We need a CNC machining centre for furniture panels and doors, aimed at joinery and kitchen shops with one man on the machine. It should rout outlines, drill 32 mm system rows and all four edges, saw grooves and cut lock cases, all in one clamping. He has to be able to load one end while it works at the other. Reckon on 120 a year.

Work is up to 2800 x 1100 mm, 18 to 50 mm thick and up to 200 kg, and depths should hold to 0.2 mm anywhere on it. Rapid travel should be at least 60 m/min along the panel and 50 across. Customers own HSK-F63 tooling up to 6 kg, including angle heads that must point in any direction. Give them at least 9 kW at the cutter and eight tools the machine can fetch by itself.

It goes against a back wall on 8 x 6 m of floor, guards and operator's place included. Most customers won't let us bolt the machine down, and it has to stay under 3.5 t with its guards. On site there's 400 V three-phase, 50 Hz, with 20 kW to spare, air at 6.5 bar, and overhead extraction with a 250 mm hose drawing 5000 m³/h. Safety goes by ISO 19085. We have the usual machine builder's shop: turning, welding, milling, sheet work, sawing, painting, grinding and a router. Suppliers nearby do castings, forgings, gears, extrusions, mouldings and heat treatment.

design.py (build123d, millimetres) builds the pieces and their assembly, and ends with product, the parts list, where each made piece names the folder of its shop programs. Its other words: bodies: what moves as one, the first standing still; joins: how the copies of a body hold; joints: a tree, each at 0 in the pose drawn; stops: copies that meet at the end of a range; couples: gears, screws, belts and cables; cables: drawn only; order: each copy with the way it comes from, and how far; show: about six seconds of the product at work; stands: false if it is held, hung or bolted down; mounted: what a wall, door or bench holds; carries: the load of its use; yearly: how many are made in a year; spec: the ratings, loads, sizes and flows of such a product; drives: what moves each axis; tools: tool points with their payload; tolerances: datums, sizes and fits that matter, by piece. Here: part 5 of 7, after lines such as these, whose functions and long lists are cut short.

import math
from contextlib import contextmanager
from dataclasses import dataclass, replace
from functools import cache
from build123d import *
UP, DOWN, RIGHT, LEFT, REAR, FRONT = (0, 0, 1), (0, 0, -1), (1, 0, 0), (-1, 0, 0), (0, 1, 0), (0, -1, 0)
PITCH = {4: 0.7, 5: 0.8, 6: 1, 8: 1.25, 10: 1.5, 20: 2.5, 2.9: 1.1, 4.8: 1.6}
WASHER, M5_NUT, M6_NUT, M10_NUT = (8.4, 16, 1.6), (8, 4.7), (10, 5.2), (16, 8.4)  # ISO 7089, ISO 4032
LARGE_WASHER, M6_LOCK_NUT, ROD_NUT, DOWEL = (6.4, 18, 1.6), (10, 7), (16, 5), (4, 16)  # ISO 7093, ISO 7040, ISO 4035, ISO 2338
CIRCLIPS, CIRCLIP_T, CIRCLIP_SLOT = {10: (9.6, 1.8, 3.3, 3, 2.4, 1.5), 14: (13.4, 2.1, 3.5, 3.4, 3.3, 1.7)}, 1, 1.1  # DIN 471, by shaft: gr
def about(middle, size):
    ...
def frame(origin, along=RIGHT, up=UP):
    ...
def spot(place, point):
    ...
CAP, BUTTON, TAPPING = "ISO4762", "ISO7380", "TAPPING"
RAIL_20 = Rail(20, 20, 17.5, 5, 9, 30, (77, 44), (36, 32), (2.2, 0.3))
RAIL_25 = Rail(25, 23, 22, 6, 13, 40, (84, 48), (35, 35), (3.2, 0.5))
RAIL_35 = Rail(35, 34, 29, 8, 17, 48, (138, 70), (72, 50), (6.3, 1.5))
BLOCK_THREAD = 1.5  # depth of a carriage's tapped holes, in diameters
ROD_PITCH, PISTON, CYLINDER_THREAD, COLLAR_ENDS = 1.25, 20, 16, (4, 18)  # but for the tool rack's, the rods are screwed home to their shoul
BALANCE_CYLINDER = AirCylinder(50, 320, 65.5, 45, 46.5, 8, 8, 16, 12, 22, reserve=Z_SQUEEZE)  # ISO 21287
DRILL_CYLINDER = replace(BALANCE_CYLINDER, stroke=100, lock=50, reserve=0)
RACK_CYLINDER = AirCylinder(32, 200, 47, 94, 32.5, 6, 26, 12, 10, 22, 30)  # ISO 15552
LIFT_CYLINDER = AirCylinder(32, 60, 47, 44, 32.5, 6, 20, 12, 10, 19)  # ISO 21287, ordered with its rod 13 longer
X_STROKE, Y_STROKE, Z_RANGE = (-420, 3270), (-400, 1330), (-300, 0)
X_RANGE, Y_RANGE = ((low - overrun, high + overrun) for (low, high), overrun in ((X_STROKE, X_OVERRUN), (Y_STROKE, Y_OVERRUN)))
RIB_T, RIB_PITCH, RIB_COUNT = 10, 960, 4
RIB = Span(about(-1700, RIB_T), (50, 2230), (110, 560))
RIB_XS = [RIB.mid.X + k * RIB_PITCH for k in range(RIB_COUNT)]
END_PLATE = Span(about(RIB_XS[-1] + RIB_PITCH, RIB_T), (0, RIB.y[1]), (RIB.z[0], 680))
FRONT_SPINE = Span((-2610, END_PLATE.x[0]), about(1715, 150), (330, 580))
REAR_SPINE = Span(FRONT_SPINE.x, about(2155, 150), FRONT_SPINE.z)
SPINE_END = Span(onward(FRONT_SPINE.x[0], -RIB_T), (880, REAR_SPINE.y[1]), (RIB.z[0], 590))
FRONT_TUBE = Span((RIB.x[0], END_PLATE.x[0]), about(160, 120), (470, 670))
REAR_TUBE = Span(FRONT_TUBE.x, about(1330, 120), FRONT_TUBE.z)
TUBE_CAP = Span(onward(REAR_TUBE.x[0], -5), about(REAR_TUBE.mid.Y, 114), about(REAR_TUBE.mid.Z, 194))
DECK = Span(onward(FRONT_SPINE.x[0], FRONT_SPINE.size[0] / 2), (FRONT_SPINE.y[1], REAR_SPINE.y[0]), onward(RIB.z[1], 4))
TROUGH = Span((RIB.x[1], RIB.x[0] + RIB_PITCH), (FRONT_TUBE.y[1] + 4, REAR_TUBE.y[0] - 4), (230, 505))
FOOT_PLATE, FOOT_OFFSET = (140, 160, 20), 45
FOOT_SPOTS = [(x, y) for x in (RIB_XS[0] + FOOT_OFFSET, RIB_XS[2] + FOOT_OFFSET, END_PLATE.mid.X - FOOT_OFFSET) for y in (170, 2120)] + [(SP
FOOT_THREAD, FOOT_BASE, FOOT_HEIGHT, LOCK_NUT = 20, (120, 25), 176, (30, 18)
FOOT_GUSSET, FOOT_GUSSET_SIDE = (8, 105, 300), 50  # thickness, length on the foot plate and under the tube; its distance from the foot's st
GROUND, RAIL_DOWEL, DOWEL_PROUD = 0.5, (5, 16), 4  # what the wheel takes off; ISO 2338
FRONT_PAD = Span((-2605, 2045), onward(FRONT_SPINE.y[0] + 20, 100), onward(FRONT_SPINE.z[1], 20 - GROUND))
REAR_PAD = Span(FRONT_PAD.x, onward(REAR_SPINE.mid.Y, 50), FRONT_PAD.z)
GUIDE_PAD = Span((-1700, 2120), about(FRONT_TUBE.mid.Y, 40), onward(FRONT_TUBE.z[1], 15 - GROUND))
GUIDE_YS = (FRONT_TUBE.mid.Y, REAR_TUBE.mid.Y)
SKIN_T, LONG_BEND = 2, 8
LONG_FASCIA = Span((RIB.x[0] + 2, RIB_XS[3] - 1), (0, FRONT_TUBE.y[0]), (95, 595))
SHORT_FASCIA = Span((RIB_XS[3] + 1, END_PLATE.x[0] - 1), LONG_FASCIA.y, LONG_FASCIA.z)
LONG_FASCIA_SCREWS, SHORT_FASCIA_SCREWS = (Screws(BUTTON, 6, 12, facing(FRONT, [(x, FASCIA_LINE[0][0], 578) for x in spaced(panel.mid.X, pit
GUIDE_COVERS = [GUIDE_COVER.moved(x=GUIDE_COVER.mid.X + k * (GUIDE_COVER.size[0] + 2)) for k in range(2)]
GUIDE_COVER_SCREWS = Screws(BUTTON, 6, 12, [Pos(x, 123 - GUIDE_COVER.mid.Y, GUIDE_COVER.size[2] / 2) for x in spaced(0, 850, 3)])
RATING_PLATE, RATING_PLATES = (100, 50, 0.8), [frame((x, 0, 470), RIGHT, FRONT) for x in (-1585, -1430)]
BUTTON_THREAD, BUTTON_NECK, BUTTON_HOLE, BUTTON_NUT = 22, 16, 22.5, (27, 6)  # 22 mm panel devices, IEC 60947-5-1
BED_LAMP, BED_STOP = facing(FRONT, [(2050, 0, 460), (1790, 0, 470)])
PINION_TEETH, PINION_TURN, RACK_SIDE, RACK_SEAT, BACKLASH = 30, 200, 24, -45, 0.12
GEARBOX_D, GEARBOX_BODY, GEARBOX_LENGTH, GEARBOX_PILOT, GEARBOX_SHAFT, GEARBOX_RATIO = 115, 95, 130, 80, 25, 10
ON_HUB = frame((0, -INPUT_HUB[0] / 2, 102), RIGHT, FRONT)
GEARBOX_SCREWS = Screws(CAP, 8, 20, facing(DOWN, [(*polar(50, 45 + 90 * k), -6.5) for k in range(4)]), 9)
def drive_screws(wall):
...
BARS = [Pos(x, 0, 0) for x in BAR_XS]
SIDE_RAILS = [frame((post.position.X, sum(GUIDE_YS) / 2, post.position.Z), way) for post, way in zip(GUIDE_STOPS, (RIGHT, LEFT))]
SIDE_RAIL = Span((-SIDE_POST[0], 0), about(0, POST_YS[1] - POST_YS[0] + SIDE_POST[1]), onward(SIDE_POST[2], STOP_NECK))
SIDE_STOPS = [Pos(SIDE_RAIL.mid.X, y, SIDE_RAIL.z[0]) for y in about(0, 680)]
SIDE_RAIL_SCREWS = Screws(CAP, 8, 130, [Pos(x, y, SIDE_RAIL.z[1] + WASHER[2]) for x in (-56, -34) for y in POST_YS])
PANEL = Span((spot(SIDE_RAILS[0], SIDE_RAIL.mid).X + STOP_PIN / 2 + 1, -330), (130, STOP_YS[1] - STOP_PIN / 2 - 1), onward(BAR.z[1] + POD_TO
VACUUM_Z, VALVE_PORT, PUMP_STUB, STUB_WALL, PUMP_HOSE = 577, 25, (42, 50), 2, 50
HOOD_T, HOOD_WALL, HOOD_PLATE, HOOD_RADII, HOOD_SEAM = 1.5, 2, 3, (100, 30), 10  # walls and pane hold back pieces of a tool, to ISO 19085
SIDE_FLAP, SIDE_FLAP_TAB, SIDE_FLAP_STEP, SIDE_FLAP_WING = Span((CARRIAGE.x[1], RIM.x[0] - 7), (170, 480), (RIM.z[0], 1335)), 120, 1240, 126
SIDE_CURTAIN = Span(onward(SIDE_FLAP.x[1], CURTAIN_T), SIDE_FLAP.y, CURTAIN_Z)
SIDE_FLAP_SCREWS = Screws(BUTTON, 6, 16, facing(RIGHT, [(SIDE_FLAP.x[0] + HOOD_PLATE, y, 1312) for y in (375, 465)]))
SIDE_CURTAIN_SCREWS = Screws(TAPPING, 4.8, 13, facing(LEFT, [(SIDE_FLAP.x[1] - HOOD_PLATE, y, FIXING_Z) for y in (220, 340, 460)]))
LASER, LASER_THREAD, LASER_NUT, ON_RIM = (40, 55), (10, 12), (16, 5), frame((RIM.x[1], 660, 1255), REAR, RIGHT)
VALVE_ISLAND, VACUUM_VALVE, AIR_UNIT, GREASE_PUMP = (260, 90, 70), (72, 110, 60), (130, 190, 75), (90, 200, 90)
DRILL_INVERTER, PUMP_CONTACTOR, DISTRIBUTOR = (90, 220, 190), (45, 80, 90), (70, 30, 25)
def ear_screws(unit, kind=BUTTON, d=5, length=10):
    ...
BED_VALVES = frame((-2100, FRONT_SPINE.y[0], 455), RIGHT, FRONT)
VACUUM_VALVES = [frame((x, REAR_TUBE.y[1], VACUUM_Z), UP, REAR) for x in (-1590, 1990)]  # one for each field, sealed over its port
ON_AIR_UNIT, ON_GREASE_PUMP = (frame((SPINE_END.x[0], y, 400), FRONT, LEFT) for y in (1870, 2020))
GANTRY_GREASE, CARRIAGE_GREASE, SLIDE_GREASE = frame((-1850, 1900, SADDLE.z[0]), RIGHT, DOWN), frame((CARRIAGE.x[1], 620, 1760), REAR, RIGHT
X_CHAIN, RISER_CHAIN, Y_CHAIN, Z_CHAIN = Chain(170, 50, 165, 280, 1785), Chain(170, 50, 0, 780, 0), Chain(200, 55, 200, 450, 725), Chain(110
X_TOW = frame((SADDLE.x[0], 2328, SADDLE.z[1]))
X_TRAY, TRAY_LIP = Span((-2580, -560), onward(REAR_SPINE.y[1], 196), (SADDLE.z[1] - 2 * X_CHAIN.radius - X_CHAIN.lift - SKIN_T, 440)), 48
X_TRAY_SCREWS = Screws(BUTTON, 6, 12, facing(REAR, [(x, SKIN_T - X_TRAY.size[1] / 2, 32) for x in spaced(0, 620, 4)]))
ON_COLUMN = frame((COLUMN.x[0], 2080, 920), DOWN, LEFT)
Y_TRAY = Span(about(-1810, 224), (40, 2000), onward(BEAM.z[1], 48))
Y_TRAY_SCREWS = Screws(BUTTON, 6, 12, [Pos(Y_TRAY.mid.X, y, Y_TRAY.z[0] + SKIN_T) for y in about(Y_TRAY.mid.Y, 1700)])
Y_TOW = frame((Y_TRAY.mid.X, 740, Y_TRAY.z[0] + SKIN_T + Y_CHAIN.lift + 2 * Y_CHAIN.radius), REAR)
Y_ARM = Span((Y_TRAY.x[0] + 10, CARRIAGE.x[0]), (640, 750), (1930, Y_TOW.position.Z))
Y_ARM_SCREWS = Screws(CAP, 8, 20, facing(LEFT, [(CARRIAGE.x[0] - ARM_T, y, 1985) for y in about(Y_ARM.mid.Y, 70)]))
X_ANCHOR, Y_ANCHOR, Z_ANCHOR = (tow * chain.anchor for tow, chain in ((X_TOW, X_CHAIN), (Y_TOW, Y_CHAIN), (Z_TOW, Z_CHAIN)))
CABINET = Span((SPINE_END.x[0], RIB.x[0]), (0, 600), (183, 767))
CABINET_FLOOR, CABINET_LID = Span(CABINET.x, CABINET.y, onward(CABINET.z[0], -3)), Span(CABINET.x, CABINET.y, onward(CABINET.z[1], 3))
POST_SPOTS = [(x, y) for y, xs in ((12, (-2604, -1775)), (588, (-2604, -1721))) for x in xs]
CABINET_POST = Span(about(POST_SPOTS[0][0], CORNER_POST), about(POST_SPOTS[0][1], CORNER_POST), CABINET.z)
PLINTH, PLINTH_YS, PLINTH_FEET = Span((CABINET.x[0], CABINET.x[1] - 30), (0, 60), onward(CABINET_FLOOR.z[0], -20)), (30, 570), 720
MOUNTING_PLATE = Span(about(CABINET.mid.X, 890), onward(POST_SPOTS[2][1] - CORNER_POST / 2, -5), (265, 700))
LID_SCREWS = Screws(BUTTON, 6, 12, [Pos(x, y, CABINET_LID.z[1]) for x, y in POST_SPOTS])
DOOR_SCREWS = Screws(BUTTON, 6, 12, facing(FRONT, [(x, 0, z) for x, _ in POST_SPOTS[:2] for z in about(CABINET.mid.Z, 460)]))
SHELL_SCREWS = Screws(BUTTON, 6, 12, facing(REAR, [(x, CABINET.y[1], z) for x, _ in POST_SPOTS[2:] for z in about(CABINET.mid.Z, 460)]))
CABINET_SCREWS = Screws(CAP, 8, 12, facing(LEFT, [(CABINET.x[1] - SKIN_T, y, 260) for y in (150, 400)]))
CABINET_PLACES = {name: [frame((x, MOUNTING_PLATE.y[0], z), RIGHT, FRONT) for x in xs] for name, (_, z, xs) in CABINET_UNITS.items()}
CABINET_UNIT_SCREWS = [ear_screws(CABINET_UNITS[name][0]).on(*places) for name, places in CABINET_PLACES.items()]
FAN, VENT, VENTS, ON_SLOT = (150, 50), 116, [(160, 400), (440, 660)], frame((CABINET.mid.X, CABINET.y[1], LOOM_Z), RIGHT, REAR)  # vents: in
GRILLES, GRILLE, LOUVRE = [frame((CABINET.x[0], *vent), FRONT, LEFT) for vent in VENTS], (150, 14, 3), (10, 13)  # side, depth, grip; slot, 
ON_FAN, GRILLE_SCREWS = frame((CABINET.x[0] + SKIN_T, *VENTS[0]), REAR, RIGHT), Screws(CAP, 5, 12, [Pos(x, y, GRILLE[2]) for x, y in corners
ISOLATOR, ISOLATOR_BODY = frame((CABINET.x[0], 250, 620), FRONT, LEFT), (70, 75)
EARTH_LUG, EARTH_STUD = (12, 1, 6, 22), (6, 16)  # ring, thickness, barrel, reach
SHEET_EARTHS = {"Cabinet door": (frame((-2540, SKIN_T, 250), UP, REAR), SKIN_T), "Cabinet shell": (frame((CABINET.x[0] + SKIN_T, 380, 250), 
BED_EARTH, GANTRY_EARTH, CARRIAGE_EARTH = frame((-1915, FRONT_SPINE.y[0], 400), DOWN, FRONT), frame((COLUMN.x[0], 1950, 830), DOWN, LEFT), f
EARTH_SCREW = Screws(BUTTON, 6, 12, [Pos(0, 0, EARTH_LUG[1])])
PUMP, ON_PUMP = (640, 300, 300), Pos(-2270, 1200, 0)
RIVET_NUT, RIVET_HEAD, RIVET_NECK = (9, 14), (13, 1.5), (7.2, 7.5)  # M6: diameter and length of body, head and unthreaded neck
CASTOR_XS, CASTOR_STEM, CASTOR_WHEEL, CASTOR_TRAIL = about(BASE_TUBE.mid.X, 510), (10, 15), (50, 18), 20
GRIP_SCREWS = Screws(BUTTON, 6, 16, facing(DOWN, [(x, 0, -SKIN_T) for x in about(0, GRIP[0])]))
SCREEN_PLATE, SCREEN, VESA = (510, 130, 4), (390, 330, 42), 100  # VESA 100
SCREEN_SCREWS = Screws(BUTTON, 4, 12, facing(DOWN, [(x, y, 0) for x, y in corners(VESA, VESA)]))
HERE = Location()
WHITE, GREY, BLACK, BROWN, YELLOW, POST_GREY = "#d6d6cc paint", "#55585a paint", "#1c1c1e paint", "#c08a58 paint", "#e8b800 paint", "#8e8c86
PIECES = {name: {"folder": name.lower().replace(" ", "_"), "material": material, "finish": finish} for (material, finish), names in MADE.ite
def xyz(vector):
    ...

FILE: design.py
def thread(male, d, pitch, z0, z1, place=HERE):
    return [{"male": male, "d": d, "pitch": pitch, "from": xyz(spot(place, (0, 0, z0))), "to": xyz(spot(place, (0, 0, z1)))}]


def tapped(screws, grip, depth=None):
    end = grip + depth if depth else screws.length + 3 * PITCH[screws.d]
    return [entry for seat in screws.seats for entry in thread(False, screws.d, PITCH[screws.d], -grip, -end, seat)]


def buy(what, material, finish, parts, **words):
    """A bought unit; parts gives each of its pieces its grams, or its grams and threads."""
    for name, entry in parts.items():
        grams, threads = entry if isinstance(entry, tuple) else (entry, None)
        PIECES[name] = {"bought": what, "material": material, "finish": finish, "grams": round(grams, 1), **({"threads": threads} if threads else {}), **words}


for rail, rating, lengths in ((RAIL_35, 60.2, {"X rail": X_RAIL_LENGTH}), (RAIL_25, 26.5, {"Y rail": Y_PAD.size[1], "Z rail": RISER.size[2]}), (RAIL_20, 17.8, {"Short rail": DRILL_RAIL_LENGTH})):
    buy(f"profile rail and carriage {rail.size}, {'long' if rail is RAIL_35 else 'standard'}, cut to length, {rating} kN", "steel", "steel",
        {**{name: rail.kilograms[0] * length for name, length in lengths.items()}, f"Carriage {rail.size}": (1000 * rail.kilograms[1], tapped(rail.block_screws(0, 0), 0, BLOCK_THREAD * rail.screw))})
buy("profile rail and carriage 20 with spring-applied, air-released brake, 17.8 kN, holds 900 N", "steel", "steel",
    {"Bar rail": RAIL_20.kilograms[0] * (GUIDE_ENDS[1] - GUIDE_ENDS[0]), "Clamping carriage": (450, tapped(RAIL_20.block_screws(0, 0), 0, BLOCK_THREAD * RAIL_20.screw))})
buy("rack and pinion set, hardened and ground, circular pitch 6.667, 30 teeth", "steel", "steel", {"X rack": 15800, "Y rack": 7560, "Rack pinion": 450})
buy("planetary gearbox size 115, 10:1, 95 N m, peak 150 N m, 3 arcmin, keyed", "steel", "aluminium",
    {"Gearbox housing": (4200, tapped(GEARBOX_SCREWS, 6.5) + tapped(AXIS_MOTOR.screws.on(ON_GEARBOX), AXIS_MOTOR.flange)), "Gearbox output": 1700, "Gearbox input": (380, thread(False, 5, 0.8, -8, 0, ON_HUB))})
buy("AC servo motor 400 V 1.8 kW, 6 N m, peak 18 N m, 3500 rpm, with absolute encoder", "steel", "black paint", {"Axis motor": 5400, "Axis motor rotor": 2100})
buy("AC servo motor 400 V 0.85 kW, 2.7 N m, peak 8 N m, 3000 rpm, with absolute encoder and 24 V spring brake 4.5 N m", "steel", "black paint", {"Z motor": 3300, "Z motor rotor": 1200})
buy("induction motor 400 V 1.7 kW, 5.7 N m, 2850 rpm, with fan and speed encoder", "aluminium", "aluminium", {"Drill motor": 7400, "Drill motor rotor": 3100})
buy("servo gearmotor 400 V 0.2 kW, planetary 50:1, 25 N m, with absolute encoder", "steel", "#23358c paint", {"Positioner motor": (2000, tapped(C_MOTOR_SCREWS, 8)), "Positioner motor shaft": 450})
buy("electrospindle, four-pole induction motor, HSK-F63, 400 V 11 kW, 8.8 N m, 24000 rpm, with spring drawbar, encoder, three sensors and 24 V fan", "aluminium", "aluminium", {"Electrospindle": (20000, tapped(C_HOUSING_SCREWS, 7) + tapped(SKIRT_BRACKET_SCREWS, SKIRT_BRACKET.size[1])), "Spindle shaft": 7840, "Drawbar": 109, "Clamping segment": 8.5})
buy(f"ball screw and nut 25 x 10, thread {THREAD_LENGTH:.0f} long, 29 kN", "steel", "steel", {"Ball screw": (1950, thread(True, BEARING[0], 1, 2 * BEARING[2], JOURNAL)), "Ball nut": 620})
buy("precision shaft lock nut M20 x 1", "steel", "black steel", {"Shaft nut": (60, thread(False, BEARING[0], 1, 0, SHAFT_NUT[1]))})
buy("angular contact ball bearing 7004, 20 x 42 x 12, sealed", "steel", "steel", {"Thrust bearing inner": 24, "Thrust bearing outer": 44})
buy("thin section ball bearing 61820-2RS, 100 x 125 x 13", "steel", "steel", {"Ring bearing inner": 120, "Ring bearing outer": 190})
for name, hole, grams in (("Screw pulley", SCREW_END, 95), ("Motor pulley", Z_MOTOR.shaft, 85)):
    buy(f"timing pulley HTD 5M, 30 teeth, 15 mm belt, bore {hole} with keyway", "aluminium 6061", "aluminium", {name: (grams, thread(False, 5, 0.8, -8, 0, ON_PULLEY[hole]))})
buy("timing belt HTD 5M, 5 mm pitch, 15 wide, endless, 400 long, 80 teeth", "rubber", "black rubber", {"Belt": 21}, flexible=True)
buy("polyurethane buffer 30 x 30, 90 Shore A, with stud M8, 27 J", "TPU", "black rubber", {"Buffer": (40, thread(True, BUFFER_STUD[0], 1.25, 0, -BUFFER_STUD[1]))})
buy("cellular polyurethane crash buffer 50 x 50 with stud M10, 200 J", "TPU", "#c9a23a plastic", {"Crash buffer": (75, thread(True, CRASH_STUD[0], 1.5, 0, -CRASH_STUD[1]))})
buy("snap ring for a shaft of 100, groove 98 x 2.2", "spring steel", "black steel", {"Nose snap ring": 17})
buy("snap ring for a bore of 125, groove 127 x 2.2", "spring steel", "black steel", {"Bore snap ring": 21})
buy("inductive proximity switch M12 x 1, 24 V, 4 mm", "brass", "nickel", {"Home switch": (30, thread(True, SENSOR_THREAD, 1, 0, SENSOR_LENGTH))})
for cylinder, barrel, rod, grams in ((BALANCE_CYLINDER, "Balance cylinder", "Balance rod", 2000), (DRILL_CYLINDER, "Drill cylinder", "Drill cylinder rod", 1500), (RACK_CYLINDER, "Magazine cylinder", "Magazine rod", 800), (LIFT_CYLINDER, "Lift cylinder", "Lift rod", 340)):
    buy(f"{'ISO' if cylinder.collar else 'compact'} air cylinder {cylinder.bore} x {cylinder.stroke}, double-acting, {'cushioned, ' * bool(cylinder.collar or cylinder.lock)}magnetic piston with position sensors, {0.6 * math.pi * cylinder.bore ** 2 / 4:.0f} N at 6 bar{', with spring-applied rod lock 1400 N and pilot check valve' * bool(cylinder.lock)}", "aluminium", "aluminium",
        {barrel: (grams, tapped(cylinder.screws(0, 0), 0, CYLINDER_THREAD) + tapped(cylinder.screws(0, 0, True), 0, CYLINDER_THREAD)), rod: (grams / 3, thread(True, cylinder.thread, ROD_PITCH, cylinder.shoulder, cylinder.shoulder + cylinder.rod_end))})
buy("pop-up stop air cylinder 25 x 80, spring return, with hardened pin and position sensor, 250 N at 6 bar", "steel", "steel", {"Stop cylinder": (330, thread(True, STOP_THREAD, 1.5, 0, STOP_NECK)), "Stop pin": 290})
buy("guided air cylinder 32 x 125 with two guide rods, double-acting, position sensors, 360 N at 6 bar", "aluminium", "aluminium", {"Skirt cylinder": 2100, "Skirt yoke": (1600, tapped(YOKE_SCREWS, SKIRT_T))})
buy("butterfly flap 120 with rotary air actuator, spring return", "aluminium", "aluminium", {"Suction flap": (1100, tapped(FLAP_SCREWS, SKIRT_T))})
SLEEVE_THREAD = thread(True, SLEEVE_NUT[0], 1, DRILL_FLOOR - 2, SLEEVE[2])
buy("drill spindle cartridge with bearings and air cylinder 21 x 50, spring return, position sensor", "steel", "steel", {"Drill sleeve": (170, SLEEVE_THREAD), "Drill shaft": 80, "Drill quill": (240, thread(False, DRILL_SHAFT, 1.5, QUILL_END, QUILL_END + BIT_SOCKET + 2))})
SOCKETS = [entry for outlet in OUTLETS for entry in thread(False, DRILL_SHAFT, 1.5, 0, -BIT_SOCKET - 2, outlet)]
buy("cross drilling cartridge with locating pin, bevel gearbox 1:2 and air cylinder 21 x 50, spring return, position sensor", "steel", "aluminium",
    {"Cross head sleeve": (170, SLEEVE_THREAD), "Cross head shaft": 90, "Cross head": 490, "Cross shaft": (130, SOCKETS),
     "Saw head shaft": 80, "Saw head": 450, "Saw arbor": (160, thread(False, DRILL_SHAFT, 1.5, SAW_T - 0.5, SAW_T - BIT_SOCKET - 2, SAW_SEAT))})
buy("self-locking slotted ring nut M24 x 1, 30 x 8", "steel", "black steel", {"Cartridge nut": (15, thread(False, SLEEVE_NUT[0], 1, 0, SLEEVE_NUT[2]))})
for shaft_d, grams in ((10, 0.4), (14, 0.7)):
    buy(f"shaft circlip DIN 471 {shaft_d} x {CIRCLIP_T}, groove {CIRCLIPS[shaft_d][0]} x {CIRCLIP_SLOT}", "spring steel", "black steel", {f"Circlip {shaft_d}": grams})
buy("dowel bit 8, carbide tipped, right hand, shank M10", "steel", "black steel", {"Right hand bit": (24, thread(True, DRILL_SHAFT, 1.5, 0, -BIT_SOCKET))})
buy("dowel bit 8, carbide tipped, left hand, shank M10", "steel", "#e0561c paint", {"Left hand bit": (24, thread(True, DRILL_SHAFT, 1.5, 0, -BIT_SOCKET))})
buy("grooving saw blade 120 x 4, bore 20, 24 carbide teeth", "steel", "black steel", {"Saw blade": 310})
buy("clamping washer 11 x 30 x 3", "steel", "black steel", {"Saw flange": 14})
buy("preset tool: HSK-F63 holder with ER32 collet and carbide-tipped cutter", "steel", "steel", {"Tool holder": 1050, "Router cutter": 95, "Profile cutter": 740})
buy("angle head HSK-F63 with lock-case cutter 16", "aluminium", "aluminium", {"Angle head": 4500})
buy("tool fork clip for HSK-F63", "acetal (POM)", "black plastic", {"Tool fork": 55})
buy(f"strip brush {SPINDLE_BRUSH}, white nylon on a formed backing", "PA6", "white plastic", {"Spindle brush": (700, tapped(SPINDLE_BRUSH_SCREWS, SKIRT_T))})
buy(f"strip brush {DRILL_BRUSH}, white nylon on a formed backing", "PA6", "white plastic", {"Drill brush": (950, tapped(DRILL_BRUSH_SCREWS, SKIRT_T))})
buy("vacuum pod 130 x 130 with two spring clips", "PA6-GF30", "black plastic", {"Pod": 500})
buy("self-adhesive suction plate 126 x 126 for a vacuum pod", "rubber NBR", "#a9aaa5 plastic", {"Square pad": 210})
buy("self-adhesive suction plate 126 x 50 for a vacuum pod", "rubber NBR", "#a9aaa5 plastic", {"Narrow pad": 85})
buy("self-adhesive sealing frame 124 x 124 x 3 for a vacuum pod", "rubber NBR", "black rubber", {"Pod sole": 12})
buy("flush sealing plug for a hole of 15", "rubber NBR", "black rubber", {"Bar plug": 1.3})
buy("self-adhesive rating plate 100 x 50", "aluminium", "aluminium", {"Rating plate": 11})
buy("vacuum touch valve M12 x 1, its thread pre-coated with thread lock and sealant", "brass", "nickel", {"Touch valve": (8, thread(True, TOUCH_VALVE, 1, 0, -10))})
buy("brass hose tail, thread M18 x 1.5, for a hose of 13 bore", "brass", "brass", {"Hose tail": (55, thread(True, TAIL_THREAD[0], 1.5, 0, -TAIL_THREAD[1]))})
buy("bar handle with 3/2 air release button", "PA6-GF30", "black plastic", {"Bar handle": 150})
buy("self-adhesive steel rule tape, 20 wide", "steel", "#e2d23c paint", {"Bar scale": 90})
buy("veneered chipboard panel, 18 thick", "MDF", "#dcc08e paint", {"Workpiece": 20800}, prop=True)
buy("levelling foot 120, M20", "steel", "zinc steel", {"Levelling foot": (1500, thread(True, FOOT_THREAD, 2.5, FOOT_BASE[1] + 14, FOOT_HEIGHT))})
buy("soft PVC strip curtain, two staggered layers of 2, cut to size", "rubber", "#b09a68 plastic", {"Beam curtain": 3100, "Hood curtain": 3900, "Side curtain": 480})
for name, chain, grams in (("X chain", X_CHAIN, 6900), ("Riser chain", RISER_CHAIN, 2100), ("Y chain", Y_CHAIN, 5200), ("Z chain", Z_CHAIN, 1900)):
    buy(f"energy chain {chain.width} x {chain.height} with end bracket, {len(chain.pins()) - 1} links", "PA6-GF30", "black plastic", {name: grams})
    if chain.radius:
        buy(f"anchor bracket for an energy chain {chain.width} x {chain.height}", "steel", "zinc steel", {f"{name} anchor": 1.2 * (chain.width + 2 * chain.height)})
buy("wire-reinforced extraction hose 250, polyurethane", "TPU", "#a8864e plastic", {"Head duct": 3600})
buy("wire-reinforced extraction hose 250, silicone-coated fabric", "TPU", "#ee5226 plastic", {"Shop duct": 4200})
buy("worm-drive hose clamp 260", "stainless steel 304", "steel", {"Duct clamp": 95})
buy("valve island, 21 solenoid valves 5/2, 24 V 0.4 W each", "aluminium", "#3a4f78 plastic", {"Valve island": 2600})
buy("vacuum valve 3/2, 24 V 10 W, flange-mounted with its seal, with vacuum switch and three hose tails", "aluminium", "#3a4f78 plastic", {"Vacuum valve": 900})
buy("air shut-off valve, filter, relieving regulator and pressure switch G1/2, 6.5 bar", "aluminium", "#3a4f78 plastic", {"Air unit": 1300})
buy("hand grease pump", "aluminium", "aluminium", {"Grease pump": 1600})
buy("piston grease distributor, six metered outlets", "aluminium", "aluminium", {"Grease distributor": 150})
buy("dry vane vacuum pump 100 m3/h, 400 V 3 kW, with filter and vacuum switch", "cast iron", "#4a4d50 paint", {"Vacuum pump": 100000})
buy("cross-line laser pointer, class 2, 24 V", "aluminium", "black paint", {"Laser pointer": (150, thread(True, LASER_THREAD[0], 1.5, 0, -LASER_THREAD[1]))})
buy("servo drive 400 V, 6 A, peak 18 A, with safe torque off, safe position, braking resistor and brake output", "aluminium", "#2c2f33 plastic", {"Servo drive": 2400})
buy("spindle inverter 400 V 11 kW, 25 A, with its own fan, safe torque off, mains filter and braking resistor", "aluminium", "#2c2f33 plastic", {"Spindle inverter": 6500})
buy("inverter 400 V 2.2 kW, 5.5 A, with encoder input, safe torque off, mains filter and braking resistor", "aluminium", "#2c2f33 plastic", {"Drill inverter": 2600})
buy("CNC motion controller with field bus and 24 V inputs and outputs", "aluminium", "aluminium", {"Motion controller": 2600})
buy("circuit breaker and motor protection block 400 V 50 A, with earth terminals", "PA6", "#c9c9c4 plastic", {"Main breaker": 1200})
buy("contactor 400 V 65 A with mirror contact, 24 V coil", "PA6", "#c9c9c4 plastic", {"Contactor": 900})
buy("contactor 400 V 12 A, 24 V coil", "PA6", "#c9c9c4 plastic", {"Pump contactor": 350})
buy("configurable dual-channel safety relay for stop buttons and mats, 24 V, with delayed outputs, feedback loop, reset and muting", "PA6", "#e8b800 plastic", {"Safety relay": 550})
buy("power supply 400 V to 24 V 20 A", "aluminium", "aluminium", {"Power supply": 1500})
buy("filter fan 150, 24 V 18 W, 230 m3/h", "PA6-GF30", "black plastic", {"Cabinet fan": (650, tapped(GRILLE_SCREWS.on(ON_FAN.inverse() * GRILLES[0]), GRILLE[2] + SKIN_T))})
buy("louvre grille 150 with dust filter mat, IP54", "ABS", "black plastic", {"Filter grille": 140})
buy("edge seal with top bulb for 2 mm sheet, cut to length", "rubber EPDM", "black rubber", {"Door seal": 160, "Shell seal": 100})
buy("cable gland M25 x 1.5 with cord grip", "PA6", "black plastic", {"Cable gland": (20, thread(True, GLAND_THREAD, GLAND_PITCH, 0, -GLAND_NECK))})
for name, size, grams in (("Desk grommet", "24 x 2", 2), ("Roof grommet", "48 x 3", 5), ("Wall grommet", "48 x 2", 4), ("Skirt grommet", "24 x 4", 2)):
    buy(f"snap-in cable grommet {size}", "rubber", "black rubber", {name: grams})
buy("snap-in cable entry strip 780 x 50, a pierced grommet with strain relief for each cable", "rubber", "black rubber", {"Entry strip": 330})
buy("ring terminal M6, 6 mm2", "copper", "nickel", {"Earth lug": 2})
for name, size, grams in (("Fence plug", "50 x 50 x 3", 13), ("Runner plug", "50 x 50 x 4", 12), ("Post plug", "40 x 40 x 2", 9), ("Arm plug", "30 x 2", 4)):
    buy(f"ribbed end plug for tube {size}", "HDPE", "black plastic", {name: grams})
buy("industrial PC 24 V 90 W", "aluminium", "black paint", {"Computer": 4500})
NECK = thread(True, BUTTON_THREAD, 1, 0, -BUTTON_NECK)
for name, what, finish, grams in (("Red button", "push button 22 mm, red, 1 NC", "#c0281e plastic", 45), ("Black button", "push button 22 mm, black, 1 NO", "black plastic", 45), ("Override knob", "feed override encoder 22 mm with knob", "#2f8fa8 plastic", 80),
                                  ("Signal lamp", "signal lamp 22 mm, green, 24 V 2 W", "#2fc27a plastic", 90), ("Stop button", "emergency stop mushroom button for a 22 mm hole, latching, 2 NC", "#c0281e plastic", 70),
                                  ("Console stop button", "emergency stop palm button 22 mm, 90 mm head, 2 NC", "#d8301e plastic", 160), ("Isolator handle", "rotary handle for an isolator, lockable, 22 mm mounting", "#c0281e plastic", 70)):
    buy(what, "PA6", finish, {name: (grams, NECK)})
buy("main isolator switch 400 V 63 A, three poles, for a 22 mm handle", "PA6", "#c9c9c4 plastic", {"Isolator": (280, thread(False, BUTTON_THREAD, 1, -SKIN_T, -BUTTON_NECK - 3))})
buy("panel nut M22 x 1", "PA6", "black plastic", {"Panel nut": (3, thread(False, BUTTON_THREAD, 1, 0, BUTTON_NUT[1]))})
buy("spacer sleeve 6.6 x 14 x 70", "aluminium", "aluminium", {"Cover spacer": 23})
buy("spacer sleeve 3.2 x 6 x 6", "PA6", "white plastic", {"Board spacer": 1})
buy("pressure-sensitive safety mat 1740 x 1470, four wires, 24 V", "PVC", "#3c3c3e plastic", {"Middle mat": 55000})
buy("pressure-sensitive safety mat 2000 x 1470, four wires, 24 V", "PVC", "#3c3c3e plastic", {"Outer mat": 63000})
buy("safety mat joining strip 30", "PVC", "#d9cb55 plastic", {"Mat divider": 850})
buy("foot switch with guard, 1 NO + 1 NC, 24 V", "aluminium", YELLOW, {"Pedal guard": 850, "Pedal": 450})
buy("blind rivet nut M6, flat head, sheet 0.5-3, steel", "steel", "zinc steel", {"Rivet nut": (4, thread(False, 6, 1, -RIVET_NECK[1], -RIVET_NUT[1]))})
buy("mesh fence panel 1090 x 2040, openings 19 wide, with fixing tabs", "steel", POST_GREY, {"Fence panel": 13300})
buy("mesh fence panel 600 x 2040, openings 19 wide, with fixing tabs", "steel", POST_GREY, {"Narrow fence panel": 8600})
buy("swivel castor 50 x 18, M10 x 15, brake, 40 kg", "steel", "zinc steel", {"Castor fork": (130, thread(True, CASTOR_STEM[0], 1.5, 0, CASTOR_STEM[1])), "Castor wheel": 45})
buy("bow handle 120, tapped M6", "PA6-GF30", "black plastic", {"Console grip": (70, tapped(GRIP_SCREWS, SKIN_T))})
buy("bow handle 120, tapped M6, light grey", "PA6-GF30", "#d9d9d2 plastic", {"Hood grip": (70, tapped(GRIP_SCREWS, HOOD_WALL))})
buy("17 inch monitor 24 V 25 W, VESA 100", "ABS", "black plastic", {"Screen": (3000, tapped(SCREEN_SCREWS, SCREEN_PLATE[2])), "Screen glass": 700})
buy("USB keyboard", "ABS", "black plastic", {"Keyboard": 650})
buy("USB mouse", "ABS", "black plastic", {"Mouse": 100})
PIECES["Profile cutter"]["finish"] = "#1f7a44 paint"
PIECES["Castor wheel"]["finish"], PIECES["Screen glass"]["finish"], PIECES["Pedal"]["finish"] = "black rubber", "#3d3a40 plastic", "black plastic"
PIECES.update({"Washer": {"bought": "ISO7089 M8"}, "Earth stud": {"bought": "STUD M6x16"}, "Nut M6": {"bought": "ISO4032 M6"}, "Castor nut": {"bought": "ISO4032 M10"}})
PIECES.update({"Set screw": {"bought": "ISO4026 M5x8"}, "Foot nut": {"bought": "ISO4032 M20"}, "Laser nut": {"bought": "ISO4035 M10"}, "Switch nut": {"bought": "ISO4035 M12x1"}, "Floating bearing inner": {"bought": "BEARING 6004"}, "Floating bearing outer": {"bought": "BEARING 6004"}})
PIECES.update({"Nut M5": {"bought": "ISO4032 M5"}, "Lock nut M6": {"bought": "ISO7040 M6"}, "Rod nut": {"bought": "ISO4035 M10x1.25"}, "Dowel": {"bought": "ISO2338 4x16"}, "Rail dowel": {"bought": "ISO2338 5x16"}})
buy("large washer ISO 7093 M6, 18 x 1.6", "steel", "zinc steel", {"Large washer": 2.8})
buy("grease nipple M6, DIN 71412 A", "steel", "zinc steel", {"Grease nipple": (3, thread(True, NIPPLE[0], 1, 0, -NIPPLE[1]))})


# ---- Where each copy goes, in the order of assembly
PLACES, BODIES, JOINS, ORDER, BENCHES = {}, {"bed": []}, [], [], []
JOINTS, COUPLES, STOPS, DRIVES, TOOLS, MOUNTED = [], [], [], [], [], []


def copies(body, name, places):
    places, known = places if isinstance(places, list) else [places], PLACES.setdefault(name, [])
    names = [f"{name}-{len(known) + k + 1}" for k in range(len(places))]
    known += places
    BODIES.setdefault(body, []).extend(names)
    return names


def step(names, way, travel, aside=None, **words):
    (BENCHES[-1] if BENCHES else ORDER).append({"put": list(names), **(words or {"from": xyz(way), "travel": travel}), **({"aside": aside} if aside else {})})
    return names


def put(body, name, places, way=UP, travel=100):
    return step(copies(body, name, places), way, travel)


def put_unit(parts, place, way, travel=100, turn=0, aside=None):
    """The parts of one bought unit, as {name: body}; its second part, the shaft, may be turned."""
    return step([copy for k, (name, body) in enumerate(parts.items()) for copy in copies(body, name, place * Rot(0, 0, turn * (k == 1)))], way, travel, aside)


def outward(place, way=UP):
    return spot(place, way) - place.position


def fasten(body, *sets):
    for screws in sets:
        name = {CAP: "Cap screw M", BUTTON: "Button screw M", TAPPING: "Tapping screw "}[screws.kind] + f"{screws.d}x{screws.length}"
        name += ", thread lock" * (screws.kind == BUTTON and screws.d > 4 and not screws.nutted)  # they clamp thin sheet
        PIECES[name] = {"bought": f"{screws.kind} {'' if screws.kind == TAPPING else 'M'}{screws.d}x{screws.length}"}
        ways = {}
        for seat in screws.seats:
            ways.setdefault(tuple(xyz(outward(seat))), []).append(seat)
        for way, seats in ways.items():
            put(body, name, seats, way, screws.length + screws.sunk + 2)


def fasten_on_washers(body, screws, travel=10):
    put(body, "Washer", [seat * Pos(0, 0, -WASHER[2]) for seat in screws.seats], outward(screws.seats[0]), travel)
    fasten(body, screws)


def join(how, firsts, seconds):
    """Pairs the copies off, or joins them all to one."""
    JOINS.extend([a, b, how] for a, b in zip(firsts, seconds * len(firsts) if len(seconds) == 1 else seconds))


@contextmanager
def bench(name, way, travel):
    """What is put inside is built aside first, and then comes from that way."""
    BENCHES.append([])
    yield
    ORDER.append({"group": name, "steps": BENCHES.pop()})
    step([f"@{name}"], way, travel)


def joint(name, kind, on, place, axis, ends=None, moves=None, **words):
    JOINTS.append({"name": name, "type": kind, "on": on, "moves": moves or name, "at": xyz(place.position), "axis": xyz(axis), **({"range": list(ends)} if ends else {}), **words})


def couple(follows, drive, between, **words):
    COUPLES.append({"follows": follows, "drive": drive, "between": between, **words})


def drive(name, by, rated, peak, speed, **words):
    DRIVES.append({"joint": name, "by": by, "rated": rated, "peak": peak, "speed": speed, **words})


def stop(name, at, between):
    STOPS.append({"joint": name, "at": at, "between": between})


def air_slide(name, on, place, axis, stroke, cylinder, newtons, speed, by=None, **words):
    joint(name, "slide", on, place, axis, (0, stroke))
    drive(name, by or cylinder, newtons, newtons, speed, **words)
    for end in (0, stroke):
        stop(name, end, cylinder[::-1])


def levelling_foot(x, y, under):
    with bench(f"foot {len(PLACES.get('Levelling foot', [])) + 1}", DOWN, 120):
        MOUNTED.extend(put("bed", "Levelling foot", Pos(x, y, 0)))
        put("bed", "Foot nut", Pos(x, y, under - LOCK_NUT[1]), UP, 120)


def pop_up_stop(name, body, place):
    air_slide(name, body, place, UP, STOP_STROKE, put_unit({"Stop cylinder": body, "Stop pin": name}, place, DOWN), 250, 150)


def earth(body, place):
    put(body, "Earth lug", place, outward(place), 20)
    fasten(body, EARTH_SCREW.on(place))


def earthed_sheet(name, place, way=UP, travel=100, seal=None):
    """A sheet of the cabinet with its edge seal, stud, lug and nut."""
    seat, thickness = SHEET_EARTHS[name]
    with bench(name.lower(), way, travel):
        sheet = put("bed", name, place)
        if seal:
            join("glue", put("bed", seal[0], place, seal[1]), sheet)
        join("press", put("bed", "Earth stud", seat * Pos(0, 0, -thickness), -outward(seat), 20), sheet)
        put("bed", "Earth lug", seat, outward(seat), 20)
        put("bed", "Nut M6", seat * Pos(0, 0, EARTH_LUG[1]), outward(seat), 20)
    return sheet


def stop_blocks(body, places, buffers=True):
    blocks = put(body, "Stop block", places, outward(places[0]))
    fasten(body, STOP_SCREWS.on(*places))
    return [put(body, "Crash buffer", place * ON_STOP, outward(place, RIGHT), 25)[0] for place in places] if buffers else blocks


def limit_cams(body, places):
    put(body, "Limit cam", places, outward(places[0]))
    fasten(body, LIMIT_CAM_SCREWS.on(*places))


def drive_dowels(body, tops, pad):
    join("press", put(body, "Rail dowel", [top * Pos(0, 0, -RAIL_DOWEL[1]) for top in tops], outward(tops[0]), 20), [pad])


def distributor(body, place):
    put(body, "Grease distributor", place, outward(place), 30)
    fasten(body, ear_screws(DISTRIBUTOR).on(place))


def anchor(body, name, chain, place):
    put(body, f"{name} anchor", place, outward(place), 60)
    fasten(body, chain.anchor_screws.on(place))


def suction_flap(body, place, tube):
    flap = put(body, "Suction flap", place)
    fasten(body, FLAP_SCREWS.on(place))
    join("glue", put(body, tube, place * Pos(0, 0, FLAP_SEAT)), flap)


def home_switch(body, place, plate):
    """It is held between two nuts; plate gives the two faces, from the sensing face."""
    with bench(f"home switch {len(PLACES.get('Home switch', [])) + 1}", outward(place), 60):
        put(body, "Home switch", place)
        put(body, "Switch nut", place * Pos(0, 0, plate[1]), outward(place), 40)
    put(body, "Switch nut", place * Pos(0, 0, plate[0] - SENSOR_NUT[1]), -outward(place), 25)


def rack_drive(axis, body, place, wall):
    """Gearbox, pinion and servo on their plate, which go through the link's window from the rack's side."""
    pinion, rotor, out = f"{axis} pinion", f"{axis} rotor", outward(place)
    with bench(f"{axis} drive", -out, 400):
        put(body, "Drive plate", place)
        _, output, hub = put_unit({"Gearbox housing": body, "Gearbox output": pinion, "Gearbox input": rotor}, place, out)
        fasten(body, GEARBOX_SCREWS.on(place))
        wheel = put(pinion, "Rack pinion", place, -out, 40)
        motor = put_unit({"Axis motor": body, "Axis motor rotor": rotor}, place * ON_GEARBOX, out)
        fasten(body, AXIS_MOTOR.screws.on(place * ON_GEARBOX))
        put(rotor, "Set screw", place * ON_HUB, outward(place, FRONT), 50)
    fasten_on_washers(body, drive_screws(wall).on(place), 400)
    join("press", wheel, [output])
    joint(pinion, "hinge", body, place, out)
    joint(rotor, "hinge", body, place, out)
    couple(pinion, axis, [*wheel, f"{axis.upper()} rack-1"], ratio=360 / PINION_TURN, unit=True)
    couple(rotor, pinion, [hub, output], ratio=GEARBOX_RATIO, unit=True)
    return motor


def circlip(body, d, face, shaft):
    """It goes on from the side to which the gear's face looks."""
    join("snap", put(body, f"Circlip {d}", face, outward(face), 5), [shaft])


def main_axis(name, on, moves, place, axis, ends, striker, buffers):
    joint(name, "slide", on, place, axis, ends, moves)
    for end, buffer in zip(ends, buffers):
        stop(name, end, [striker[-1 if end > 0 else 0], buffer])


def panel_devices(name, places, wall, body="bed"):
    put(body, name, places, outward(places[0]), 50)
    put(body, "Panel nut", [place * Pos(0, 0, -wall - BUTTON_NUT[1]) for place in places], -outward(places[0]), 40)


def push_in(how, body, name, places, hosts):
    """Grommets and plugs, each from its own outside."""
    join(how, [put(body, name, place, outward(place), 25)[0] for place in places], hosts)


def weld_bed():
    """The bed is welded, and stands on its feet."""
    front_spine = put("bed", "Front spine", FRONT_SPINE.place)
    ribs = put("bed", "Rib", [RIB.moved(x=x) for x in RIB_XS], DOWN, 300)
    rear_spine = put("bed", "Rear spine", REAR_SPINE.place, UP, 300)
    tubes = put("bed", "Front tube", FRONT_TUBE.place, UP, 300) + put("bed", "Vacuum tube", REAR_TUBE.place, UP, 300)
    end_plate = put("bed", "End plate", END_PLATE.place, RIGHT)
    spine_end = put("bed", "Spine end", SPINE_END.place, LEFT)
    for tube in front_spine + rear_spine + tubes:
        join("weld", ribs + end_plate, [tube])
    join("weld", front_spine + rear_spine, spine_end)
    cap = put("bed", "Tube cap", TUBE_CAP.place, LEFT)
    join("weld", tubes[1:] + put("bed", "Pump stub", frame((TUBE_CAP.x[0], TUBE_CAP.mid.Y, VACUUM_Z), UP, LEFT), LEFT), cap)
    for k in range(2):
        join("weld", front_spine + rear_spine, put("bed", "Deck", DECK.moved(x=DECK.mid.X + k * DECK.size[0])))
    troughs = put("bed", "Trough", [TROUGH.moved(x=TROUGH.mid.X + k * RIB_PITCH) for k in range(RIB_COUNT)], UP, 500)
    join("weld", troughs * 2, ribs + ribs[1:] + end_plate)
    legs = [plate for plate in (ribs[0], ribs[2], *end_plate, *spine_end) for _ in range(2)]
    feet = put("bed", "Foot plate", [Pos(x, y, RIB.z[0]) for x, y in FOOT_SPOTS], DOWN)
    join("weld", feet, legs)
    for (x, y), foot, leg in zip(FOOT_SPOTS[:-1], feet, legs):  # the outrigger stands squarely on its foot
        way, side = LEFT if leg in end_plate else RIGHT, REAR if y > REAR_SPINE.y[0] else FRONT
        tube = rear_spine if side == REAR else tubes[:1]
        place = frame((x - way[0] * (FOOT_OFFSET - RIB_T / 2), y + side[1] * FOOT_GUSSET_SIDE, RIB.z[0]), way)
        join("weld", [foot, leg, *tube], put("bed", "Front foot gusset" if tube == tubes[:1] else "Rear foot gusset", place, side))
    join("weld", put("bed", "Front pad", FRONT_PAD.place) + put("bed", "Rear pad", REAR_PAD.place) + put("bed", "X rack pad", X_RACK_PAD.place), front_spine + rear_spine * 2)
    for bar in put("bed", "X stop bar", [span.place for span in X_STOPS]):
        join("weld", front_spine + rear_spine, [bar])
    join("weld", put("bed", "Guide pad", [GUIDE_PAD.moved(y=y) for y in GUIDE_YS]), tubes)
    for x, y in FOOT_SPOTS:
        levelling_foot(x, y, RIB.z[0] - FOOT_PLATE[2])

def equip_bed():
    """Guides, rack and air units on the bed."""
    drive_dowels("bed", X_DOWELS, "Front pad-1")
    put("bed", "X rail", X_RAILS)
    put("bed", "X rack", X_DRIVE)
    fasten("bed", X_RAIL_SCREWS.on(*X_RAILS), X_RACK_SCREWS.on(X_DRIVE))
    put("gantry", "Carriage 35", X_BLOCKS, LEFT, 1400)
    x_buffers = [put("bed", "Crash buffer", seats, outward(seats[0]), 25)[1] for seats in X_BUFFERS]
    limit_cams("bed", X_CAMS)
    put("bed", "Bar rail", GUIDES)
    fasten("bed", GUIDE_SCREWS.on(*GUIDES))
    for k, bar in enumerate(BARS):
        put(f"bar {k + 1}", "Clamping carriage", [bar * block for block in BAR_BLOCKS], RIGHT, GUIDE_ENDS[1] - BAR_XS[k] + 400)
    guide_stops = put("bed", "Side post", GUIDE_STOPS)
    for side, rail in zip(("left", "right"), SIDE_RAILS):
        with bench(f"{side} side rail", UP, 200):
            put("bed", "Side rail", rail * SIDE_RAIL.place)
            for k, seat in enumerate(SIDE_STOPS, 1):
                pop_up_stop(f"{side} stop {k}", "bed", rail * seat)
    fasten_on_washers("bed", SIDE_RAIL_SCREWS.on(*SIDE_RAILS))
    for name, unit, places in (("Valve island", VALVE_ISLAND, [BED_VALVES]), ("Vacuum valve", VACUUM_VALVE, VACUUM_VALVES), ("Air unit", AIR_UNIT, [ON_AIR_UNIT]), ("Grease pump", GREASE_PUMP, [ON_GREASE_PUMP])):
        put("bed", name, places, outward(places[0]), 60)
        fasten("bed", ear_screws(unit).on(*places))
    earth("bed", BED_EARTH)
    put("bed", "X chain tray", X_TRAY.place, REAR)
    fasten("bed", X_TRAY_SCREWS.on(X_TRAY.place))
    anchor("bed", "X chain", X_CHAIN, X_ANCHOR)
    put("bed", "Nut M6", [seat * Pos(0, 0, -2 * SKIN_T - M6_NUT[1]) for seat in X_CHAIN.anchor_screws.on(X_ANCHOR).seats], DOWN, 20)
    put("bed", "Tool stand", TOOL_STAND.place)
    fasten("bed", STAND_SCREWS)
    fork = put("bed", "Tool fork", FIXED_PLACE)
    fasten("bed", STAND_FORK_SCREWS)
    join("snap", put("bed", "Angle head", PARKED_HEAD, LEFT, 150), fork)
    return x_buffers, guide_stops


def cover_bed():
    """Fascias and guide covers."""
    long_fascia = put("bed", "Long fascia", LONG_FASCIA.place, FRONT)
    join("glue", put("bed", "Rating plate", RATING_PLATES, FRONT), long_fascia)
    with bench("short fascia", FRONT, 150):
        put("bed", "Short fascia", SHORT_FASCIA.place)
        panel_devices("Signal lamp", [BED_LAMP], SKIN_T)
        panel_devices("Stop button", [BED_STOP], SKIN_T)
    fasten("bed", LONG_FASCIA_SCREWS, SHORT_FASCIA_SCREWS)
    put("bed", "Guide cover", GUIDE_COVERS, UP, 200)
    fasten("bed", GUIDE_COVER_SCREWS.on(*GUIDE_COVERS))


def build_table(guide_stops):
    """Support bars with their stops, lifters and pods."""
    bar_feet = []
    for k, bar in enumerate(BARS):
        body = f"bar {k + 1}"
        bar_feet += put(body, "Bar foot", [bar * BAR_FOOT.moved(y=y) for y in GUIDE_YS])[:1]
        fasten(body, BAR_BLOCK_SCREWS.on(bar))
        with bench(body, UP, 300):
            profile = put(body, "Support bar", bar * BAR.place)
            put(body, "Touch valve", [bar * Pos(0, y, BAR.z[1]) for y in PORT_YS], UP, 20)
            for row, y in zip(("front", "rear"), STOP_YS):
                pop_up_stop(f"{row} stop {k + 1}", body, bar * Pos(-SIDE_X, y, BAR.z[0]))
            put(body, "Hose tail", bar * frame((0, HOSE_Y, BAR.z[0]), RIGHT, DOWN), DOWN, 20)
            caps = put(body, "Bar cap", bar * BAR_CAP.place, FRONT) + put(body, "Bar cap", bar * BAR_CAP.moved(y=BAR.y[1] + BAR_CAP.size[1] / 2), REAR)
            join("glue", caps, profile)  # flange sealant, which keeps the vacuum chamber tight
            put(body, "Bar handle", bar, FRONT)
            fasten(body, HANDLE_SCREWS.on(bar), BAR_CAP_SCREWS.on(bar))
            join("glue", put(body, "Bar scale", bar * SCALE.place, LEFT), profile)
            if k in LIFTER_BARS:
                lifter, cylinders = f"lifter {LIFTER_BARS.index(k) + 1}", []
                with bench(lifter, DOWN, 200):
                    put(lifter, "Lifter", bar * LIFTER.place)
                    for y, cylinder, disc in zip(LIFT_YS, LIFT_CYLINDERS, LIFT_DISCS):
                        with bench(f"{lifter} cylinder at {y}", RIGHT, 250):
                            cylinders += put_unit({"Lift cylinder": body, "Lift rod": lifter}, bar * cylinder, UP)
                            put(body, "Lift bracket", bar * LIFT_BRACKET.moved(y=y))
                            fasten(body, LIFT_CYLINDER_SCREWS.on(bar * cylinder))
                            put(lifter, "Lifter disc", bar * disc)
                        fasten(lifter, LIFT_DISC_SCREWS.on(bar * disc))
                fasten(body, LIFT_BRACKET_SCREWS.on(bar))
                air_slide(lifter, body, bar * LIFT_CYLINDERS[0], UP, LIFT_CYLINDER.stroke, cylinders[:2], 480, 150)
        fasten(body, BAR_SCREWS.on(bar))
        push_in("press", body, "Bar plug", [bar * Pos(seat.position.X, seat.position.Y, BAR.z[1]) for seat in BAR_SCREWS.seats], profile)
        for y in POD_YS:
            place = bar * Pos(0, y, BAR.z[1])
            with bench(f"pod at {y} on {body}", UP, 60):
                pod = put(body, "Pod", place)
                join("glue", put(body, "Pod sole", place, DOWN, 40) + put(body, "Narrow pad" if k == 4 else "Square pad", place * Pos(0, 0, POD_TOP)), pod)
            join("snap", pod, profile)
    # Each bar runs as far as its neighbours let it where they stand; with those moved too it goes further. The pods, which clip on over any valve, are drawn fixed
    for k, bar in enumerate(BARS):
        name, feet = f"bar {k + 1}", [guide_stops[0], *bar_feet, guide_stops[1]]
        lefts, rights = [x + BAR_FOOT.x[1] for x in BAR_XS], [x + BAR_FOOT.x[0] for x in BAR_XS]
        ends = ([GUIDE_STOPS[0].position.X, *lefts][k] - rights[k], [*rights, GUIDE_STOPS[1].position.X][k + 1] - lefts[k])
        joint(name, "slide", "bed", bar * BAR_BLOCKS[0], RIGHT, ends, holds_by=[f"Clamping carriage-{2 * k + 1}", "Bar rail-1"])
        for end, neighbour in zip(ends, (feet[k], feet[k + 2])):
            stop(name, end, [feet[k + 1], neighbour])
    put("workpiece", "Workpiece", PANEL.place)
    joint("workpiece", "slide", "bar 1", PANEL.place, FRONT, (0, 1700), loose=True)  # it lies on the pods of three bars, and the vacuum holds it in work


def build_cabinet():
    """The cabinet is fitted out aside, and screwed to the first rib; the pump stands behind it."""
    with bench("cabinet", LEFT, 300):
        floor = put("bed", "Cabinet floor", CABINET_FLOOR.place)
        posts = put("bed", "Cabinet post", [CABINET_POST.moved(x=x, y=y) for x, y in POST_SPOTS])
        join("weld", posts + put("bed", "Cabinet plinth", [PLINTH.moved(y=y) for y in PLINTH_YS], DOWN), floor)
        join("weld", posts[2:], put("bed", "Mounting plate", MOUNTING_PLATE.place, UP, 550))
        for name, screws in zip(CABINET_PLACES, CABINET_UNIT_SCREWS):
            put("bed", name, CABINET_PLACES[name], UP, 550)
            fasten("bed", screws)
        push_in("snap", "bed", "Entry strip", [ON_SLOT], earthed_sheet("Cabinet shell", CABINET.place, UP, 650, ("Shell seal", UP)))
        put("bed", "Cabinet fan", ON_FAN, RIGHT, 60)
        put("bed", "Filter grille", GRILLES, LEFT, 30)
        fasten("bed", SHELL_SCREWS, GRILLE_SCREWS.on(*GRILLES))
        put("bed", "Nut M5", [seat * Pos(0, 0, -GRILLE[2] - SKIN_T - M5_NUT[1]) for seat in GRILLE_SCREWS.on(GRILLES[1]).seats], RIGHT, 10)
        put("bed", "Isolator handle", ISOLATOR, LEFT, 50)
        put("bed", "Isolator", ISOLATOR, RIGHT, 50)
        for x in about(PLINTH.mid.X, PLINTH_FEET):
            for y in PLINTH_YS:
                levelling_foot(x, y, PLINTH.z[0])
    fasten("bed", CABINET_SCREWS)
    earthed_sheet("Cabinet door", CABINET.place, FRONT, seal=("Door seal", REAR))
    earthed_sheet("Cabinet lid", CABINET_LID.place)
    fasten("bed", DOOR_SCREWS, LID_SCREWS)
    MOUNTED.extend(put("bed", "Vacuum pump", ON_PUMP, UP, 800))


def build_gantry(x_buffers):
    """Saddle, column and beam, with the X drive, the Y guides and the tool rack."""
    with bench("gantry", UP, 700):
        saddle = put("gantry", "Saddle", SADDLE.place)
        column = put("gantry", "Column", COLUMN.place)
        gussets = put("gantry", "Gusset", [GUSSET.moved(y=y) for y in GUSSET_YS], RIGHT, 350)
        beam = put("gantry", "Beam", BEAM.place)
        join("weld", column + gussets, saddle)
        join("weld", beam + gussets, column)
        join("weld", put("gantry", "Beam cap", BEAM_CAP.place, FRONT) + put("gantry", "Beam cap", BEAM_CAP.moved(y=BEAM.y[1] + BEAM_CAP.size[1] / 2), REAR), beam)
        join("weld", put("gantry", "Y rail pad", [Y_PAD.moved(z=z) for z in Y_RAIL_ZS], RIGHT) + put("gantry", "Y rack pad", RACK_PAD.place, RIGHT), beam)
        join("weld", put("gantry", "Rack hanger", [HANGER.moved(y=y) for y in HANGER_YS], DOWN) + put("gantry", "Cylinder post", CYLINDER_POST.place, DOWN), beam)
        x_motor = rack_drive("x", "gantry", X_DRIVE, SADDLE.size[2])
        x_striker = put("gantry", "X striker", X_STRIKERS, DOWN)
        fasten("gantry", X_STRIKER_SCREWS.on(*X_STRIKERS))
        distributor("gantry", GANTRY_GREASE)
        home_switch("gantry", X_SENSOR, [z - X_SENSOR.position.Z for z in SADDLE.z])
        put("gantry", "Short rail", RACK_RAILS, DOWN)
        fasten("gantry", RACK_RAIL_SCREWS.on(*RACK_RAILS))
        put("tool rack", "Carriage 20", RACK_BLOCKS, LEFT, 200)
        with bench("tool rack", DOWN, 150):
            put("tool rack", "Rack plate", RACK_PLATE.place)
            forks = put("tool rack", "Tool fork", TOOL_PLACES, DOWN)
            fasten("tool rack", RACK_FORK_SCREWS.on(*TOOL_PLACES))
        fasten("tool rack", RACK_BLOCK_SCREWS)
        with bench("magazine cylinder", RIGHT, 420):
            cylinder = put_unit({"Magazine cylinder": "gantry", "Magazine rod": "tool rack"}, RACK_PUSH, RIGHT)
            put("tool rack", "Rod nut", RACK_LUG * Pos(0, 0, -ROD_NUT[1]), RIGHT, 30)
            put("tool rack", "Magazine lug", RACK_LUG, RIGHT)
        fasten("gantry", RACK_CYLINDER_SCREWS)
        fasten("tool rack", RACK_LUG_SCREWS.on(RACK_LUG))
        air_slide("tool rack", "gantry", RACK_BLOCKS[0], RIGHT, RACK_CYLINDER.stroke, cylinder, 410, 300)  # its pull, the weaker way
        for k, (place, fork) in enumerate(zip(TOOL_PLACES, forks)):
            # the tools go with the rack until the spindle takes one
            join("snap", put_unit({"Tool holder": "tool rack", "Profile cutter" if k in (0, 2, 6) else "Router cutter": "tool rack"}, place, RIGHT, 200)[:1], [fork])
    fasten("gantry", X_BLOCK_SCREWS)
    main_axis("x", "bed", "gantry", X_BLOCKS[0], RIGHT, X_RANGE, x_striker, x_buffers)
    drive("x", x_motor, 1800, 4500, 1167)  # 6 N m x 10 over the pinion's 31.8, less 5%; the drive limits the peak to what the gearbox bears
    for k, dowels in enumerate(Y_DOWELS, 1):
        drive_dowels("gantry", dowels, f"Y rail pad-{k}")
    put("gantry", "Y rail", Y_RAILS, RIGHT)
    put("gantry", "Y rack", Y_DRIVE, RIGHT)
    fasten("gantry", Y_RAIL_SCREWS.on(*Y_RAILS), Y_RACK_SCREWS.on(Y_DRIVE))
    put("carriage", "Carriage 25", Y_BLOCKS, FRONT, 900)
    y_buffers = stop_blocks("gantry", Y_STOPS)
    limit_cams("gantry", Y_CAMS)
    earth("gantry", GANTRY_EARTH)
    put("gantry", "Y chain tray", Y_TRAY.place)
    fasten("gantry", Y_TRAY_SCREWS)
    anchor("gantry", "Y chain", Y_CHAIN, Y_ANCHOR)
    for name, chain, place, way in (("X chain", X_CHAIN, X_TOW, UP), ("Riser chain", RISER_CHAIN, ON_COLUMN, LEFT)):
        step(copies("gantry", name, place), way, 100, **({"in_place": "threaded"} if chain.radius else {}))  # a chain is laid in link by link
        fasten("gantry", chain.screws.on(place))
    return y_buffers


def build_carriage(y_buffers):
    """The carriage with the Y drive and the ball screw."""
    with bench("carriage", RIGHT, 300):
        put("carriage", "Carriage plate", CARRIAGE.place)
        y_motor = rack_drive("y", "carriage", Y_DRIVE, CARRIAGE.size[0])
        y_striker = stop_blocks("carriage", [Y_STRIKER], False)
        home_switch("carriage", Y_SENSOR, [x - Y_SENSOR.position.X for x in CARRIAGE.x])
        home_switch("carriage", Z_SENSOR, [Z_SENSOR.position.X - x for x in CARRIAGE.x[::-1]])
        with bench("ball screw", RIGHT, 150):
            screw, nut = step(copies("z screw", "Ball screw", ON_SCREW) + copies("slide", "Ball nut", ON_NUT), UP, 100)
            nut_housing = put("slide", "Nut housing", NUT_HOUSING.place, UP, 250)
            fasten("slide", NUT_SCREWS.on(ON_NUT))
            z_buffers = []
            for block, place, bearing, count, seat_z, nip in (("Floating block", LOW_BLOCK, "Floating bearing", 1, FLOATING_SEAT + BEARING_FLOAT, 0), ("Bearing block", TOP_BLOCK, "Thrust bearing", 2, BEARING_SEAT, BEARING_NIP)):
                with bench(block.lower(), outward(place), 150):
                    put("carriage", block, place)
                    z_buffers += put("carriage", "Buffer", [place * seat for seat in BLOCK_BUFFERS], -outward(place), 20)[:1]
                for k in range(count):
                    rings = put_unit({f"{bearing} inner": "z screw", f"{bearing} outer": "carriage"}, place * Pos(0, 0, seat_z + k * BEARING[2]), outward(place))
                    join("press", rings[:1], [screw])
                put("carriage", "Bearing cap", place * Pos(0, 0, nip), outward(place))
                fasten("carriage", BEARING_CAP_SCREWS.on(place * Pos(0, 0, nip)))
            put("z screw", "Shaft nut", ON_SCREW * Pos(0, 0, 2 * BEARING[2]))
        fasten("carriage", BLOCK_SCREWS.on(TOP_BLOCK, LOW_BLOCK))
        pulleys = put("z screw", "Screw pulley", PULLEYS[0])
        put("z screw", "Set screw", PULLEYS[0] * ON_PULLEY[SCREW_END], REAR, 15)
        with bench("z motor", UP, 100):
            put("carriage", "Motor plate", MOTOR_PLATE.place)
            z_motor = put_unit({"Z motor": "carriage", "Z motor rotor": "z rotor"}, ON_MOTOR_PLATE, UP)
            fasten("carriage", Z_MOTOR.screws.on(ON_MOTOR_PLATE))
            pulleys += put("z rotor", "Motor pulley", PULLEYS[1], DOWN)
            put("z rotor", "Set screw", PULLEYS[1] * ON_PULLEY[Z_MOTOR.shaft], REAR, 15)
        belt = step(copies("carriage", "Belt", PULLEYS[0]), UP, 0, in_place="wound")  # it is slipped over the pulleys with the motor plate loose
        put("carriage", "Belt guard", BELT_GUARD.place, RIGHT, 250)
        fasten_on_washers("carriage", MOTOR_PLATE_SCREWS)
        fasten("carriage", GUARD_SCREWS)
        put("carriage", "Cylinder bracket", BALANCE, RIGHT)
        fasten("carriage", BRACKET_SCREWS.on(BALANCE))
        put("carriage", "Y chain arm", Y_ARM.place, LEFT)
        fasten("carriage", Y_ARM_SCREWS)
        earth("carriage", CARRIAGE_EARTH)
        distributor("carriage", CARRIAGE_GREASE)
    fasten("carriage", Y_BLOCK_SCREWS)
    with bench("side curtain", RIGHT, 150):
        put("carriage", "Side curtain bracket", SIDE_FLAP.place)
        put("carriage", "Side curtain", SIDE_CURTAIN.place, RIGHT)
        put("carriage", "Side curtain strip", SIDE_CURTAIN.place, RIGHT)
        fasten("carriage", SIDE_CURTAIN_SCREWS)
    fasten("carriage", SIDE_FLAP_SCREWS)
    step(copies("carriage", "Y chain", Y_TOW), UP, 0, in_place="threaded")
    fasten("carriage", Y_CHAIN.screws.on(Y_TOW))
    with bench("balance cylinder", RIGHT, 150):
        put_unit({"Balance cylinder": "carriage", "Balance rod": "slide"}, BALANCE, DOWN)
        put("slide", "Rod lug", BALANCE_LUG, DOWN)
    fasten("carriage", HANGING_SCREWS.on(BALANCE))
    put("carriage", "Rail riser", [RISER.moved(y=y) for y in Z_RAIL_YS], RIGHT)
    put("carriage", "Z rail", Z_RAILS, RIGHT)
    fasten("carriage", Z_RAIL_SCREWS.on(*Z_RAILS))
    put("slide", "Carriage 25", Z_BLOCKS, UP, 500)
    main_axis("y", "gantry", "carriage", Y_BLOCKS[0], REAR, Y_RANGE, y_striker, y_buffers)
    main_axis("z", "carriage", "slide", Z_BLOCKS[0], UP, Z_RANGE, nut_housing, z_buffers)
    joint("z screw", "hinge", "carriage", ON_SCREW, UP)
    joint("z rotor", "hinge", "carriage", ON_MOTOR_PLATE, UP)
    couple("z screw", "z", [screw, nut], ratio=-360 / SCREW_LEAD, unit=True)
    couple("z rotor", "z screw", pulleys[::-1], belt=belt[0])
    drive("y", y_motor, 1800, 4500, 1000)
    drive("z", z_motor, 1500, 4500, 500, brake=True)  # 2.7 N m on a lead of 10, less 10%; the balance cylinder comes on top
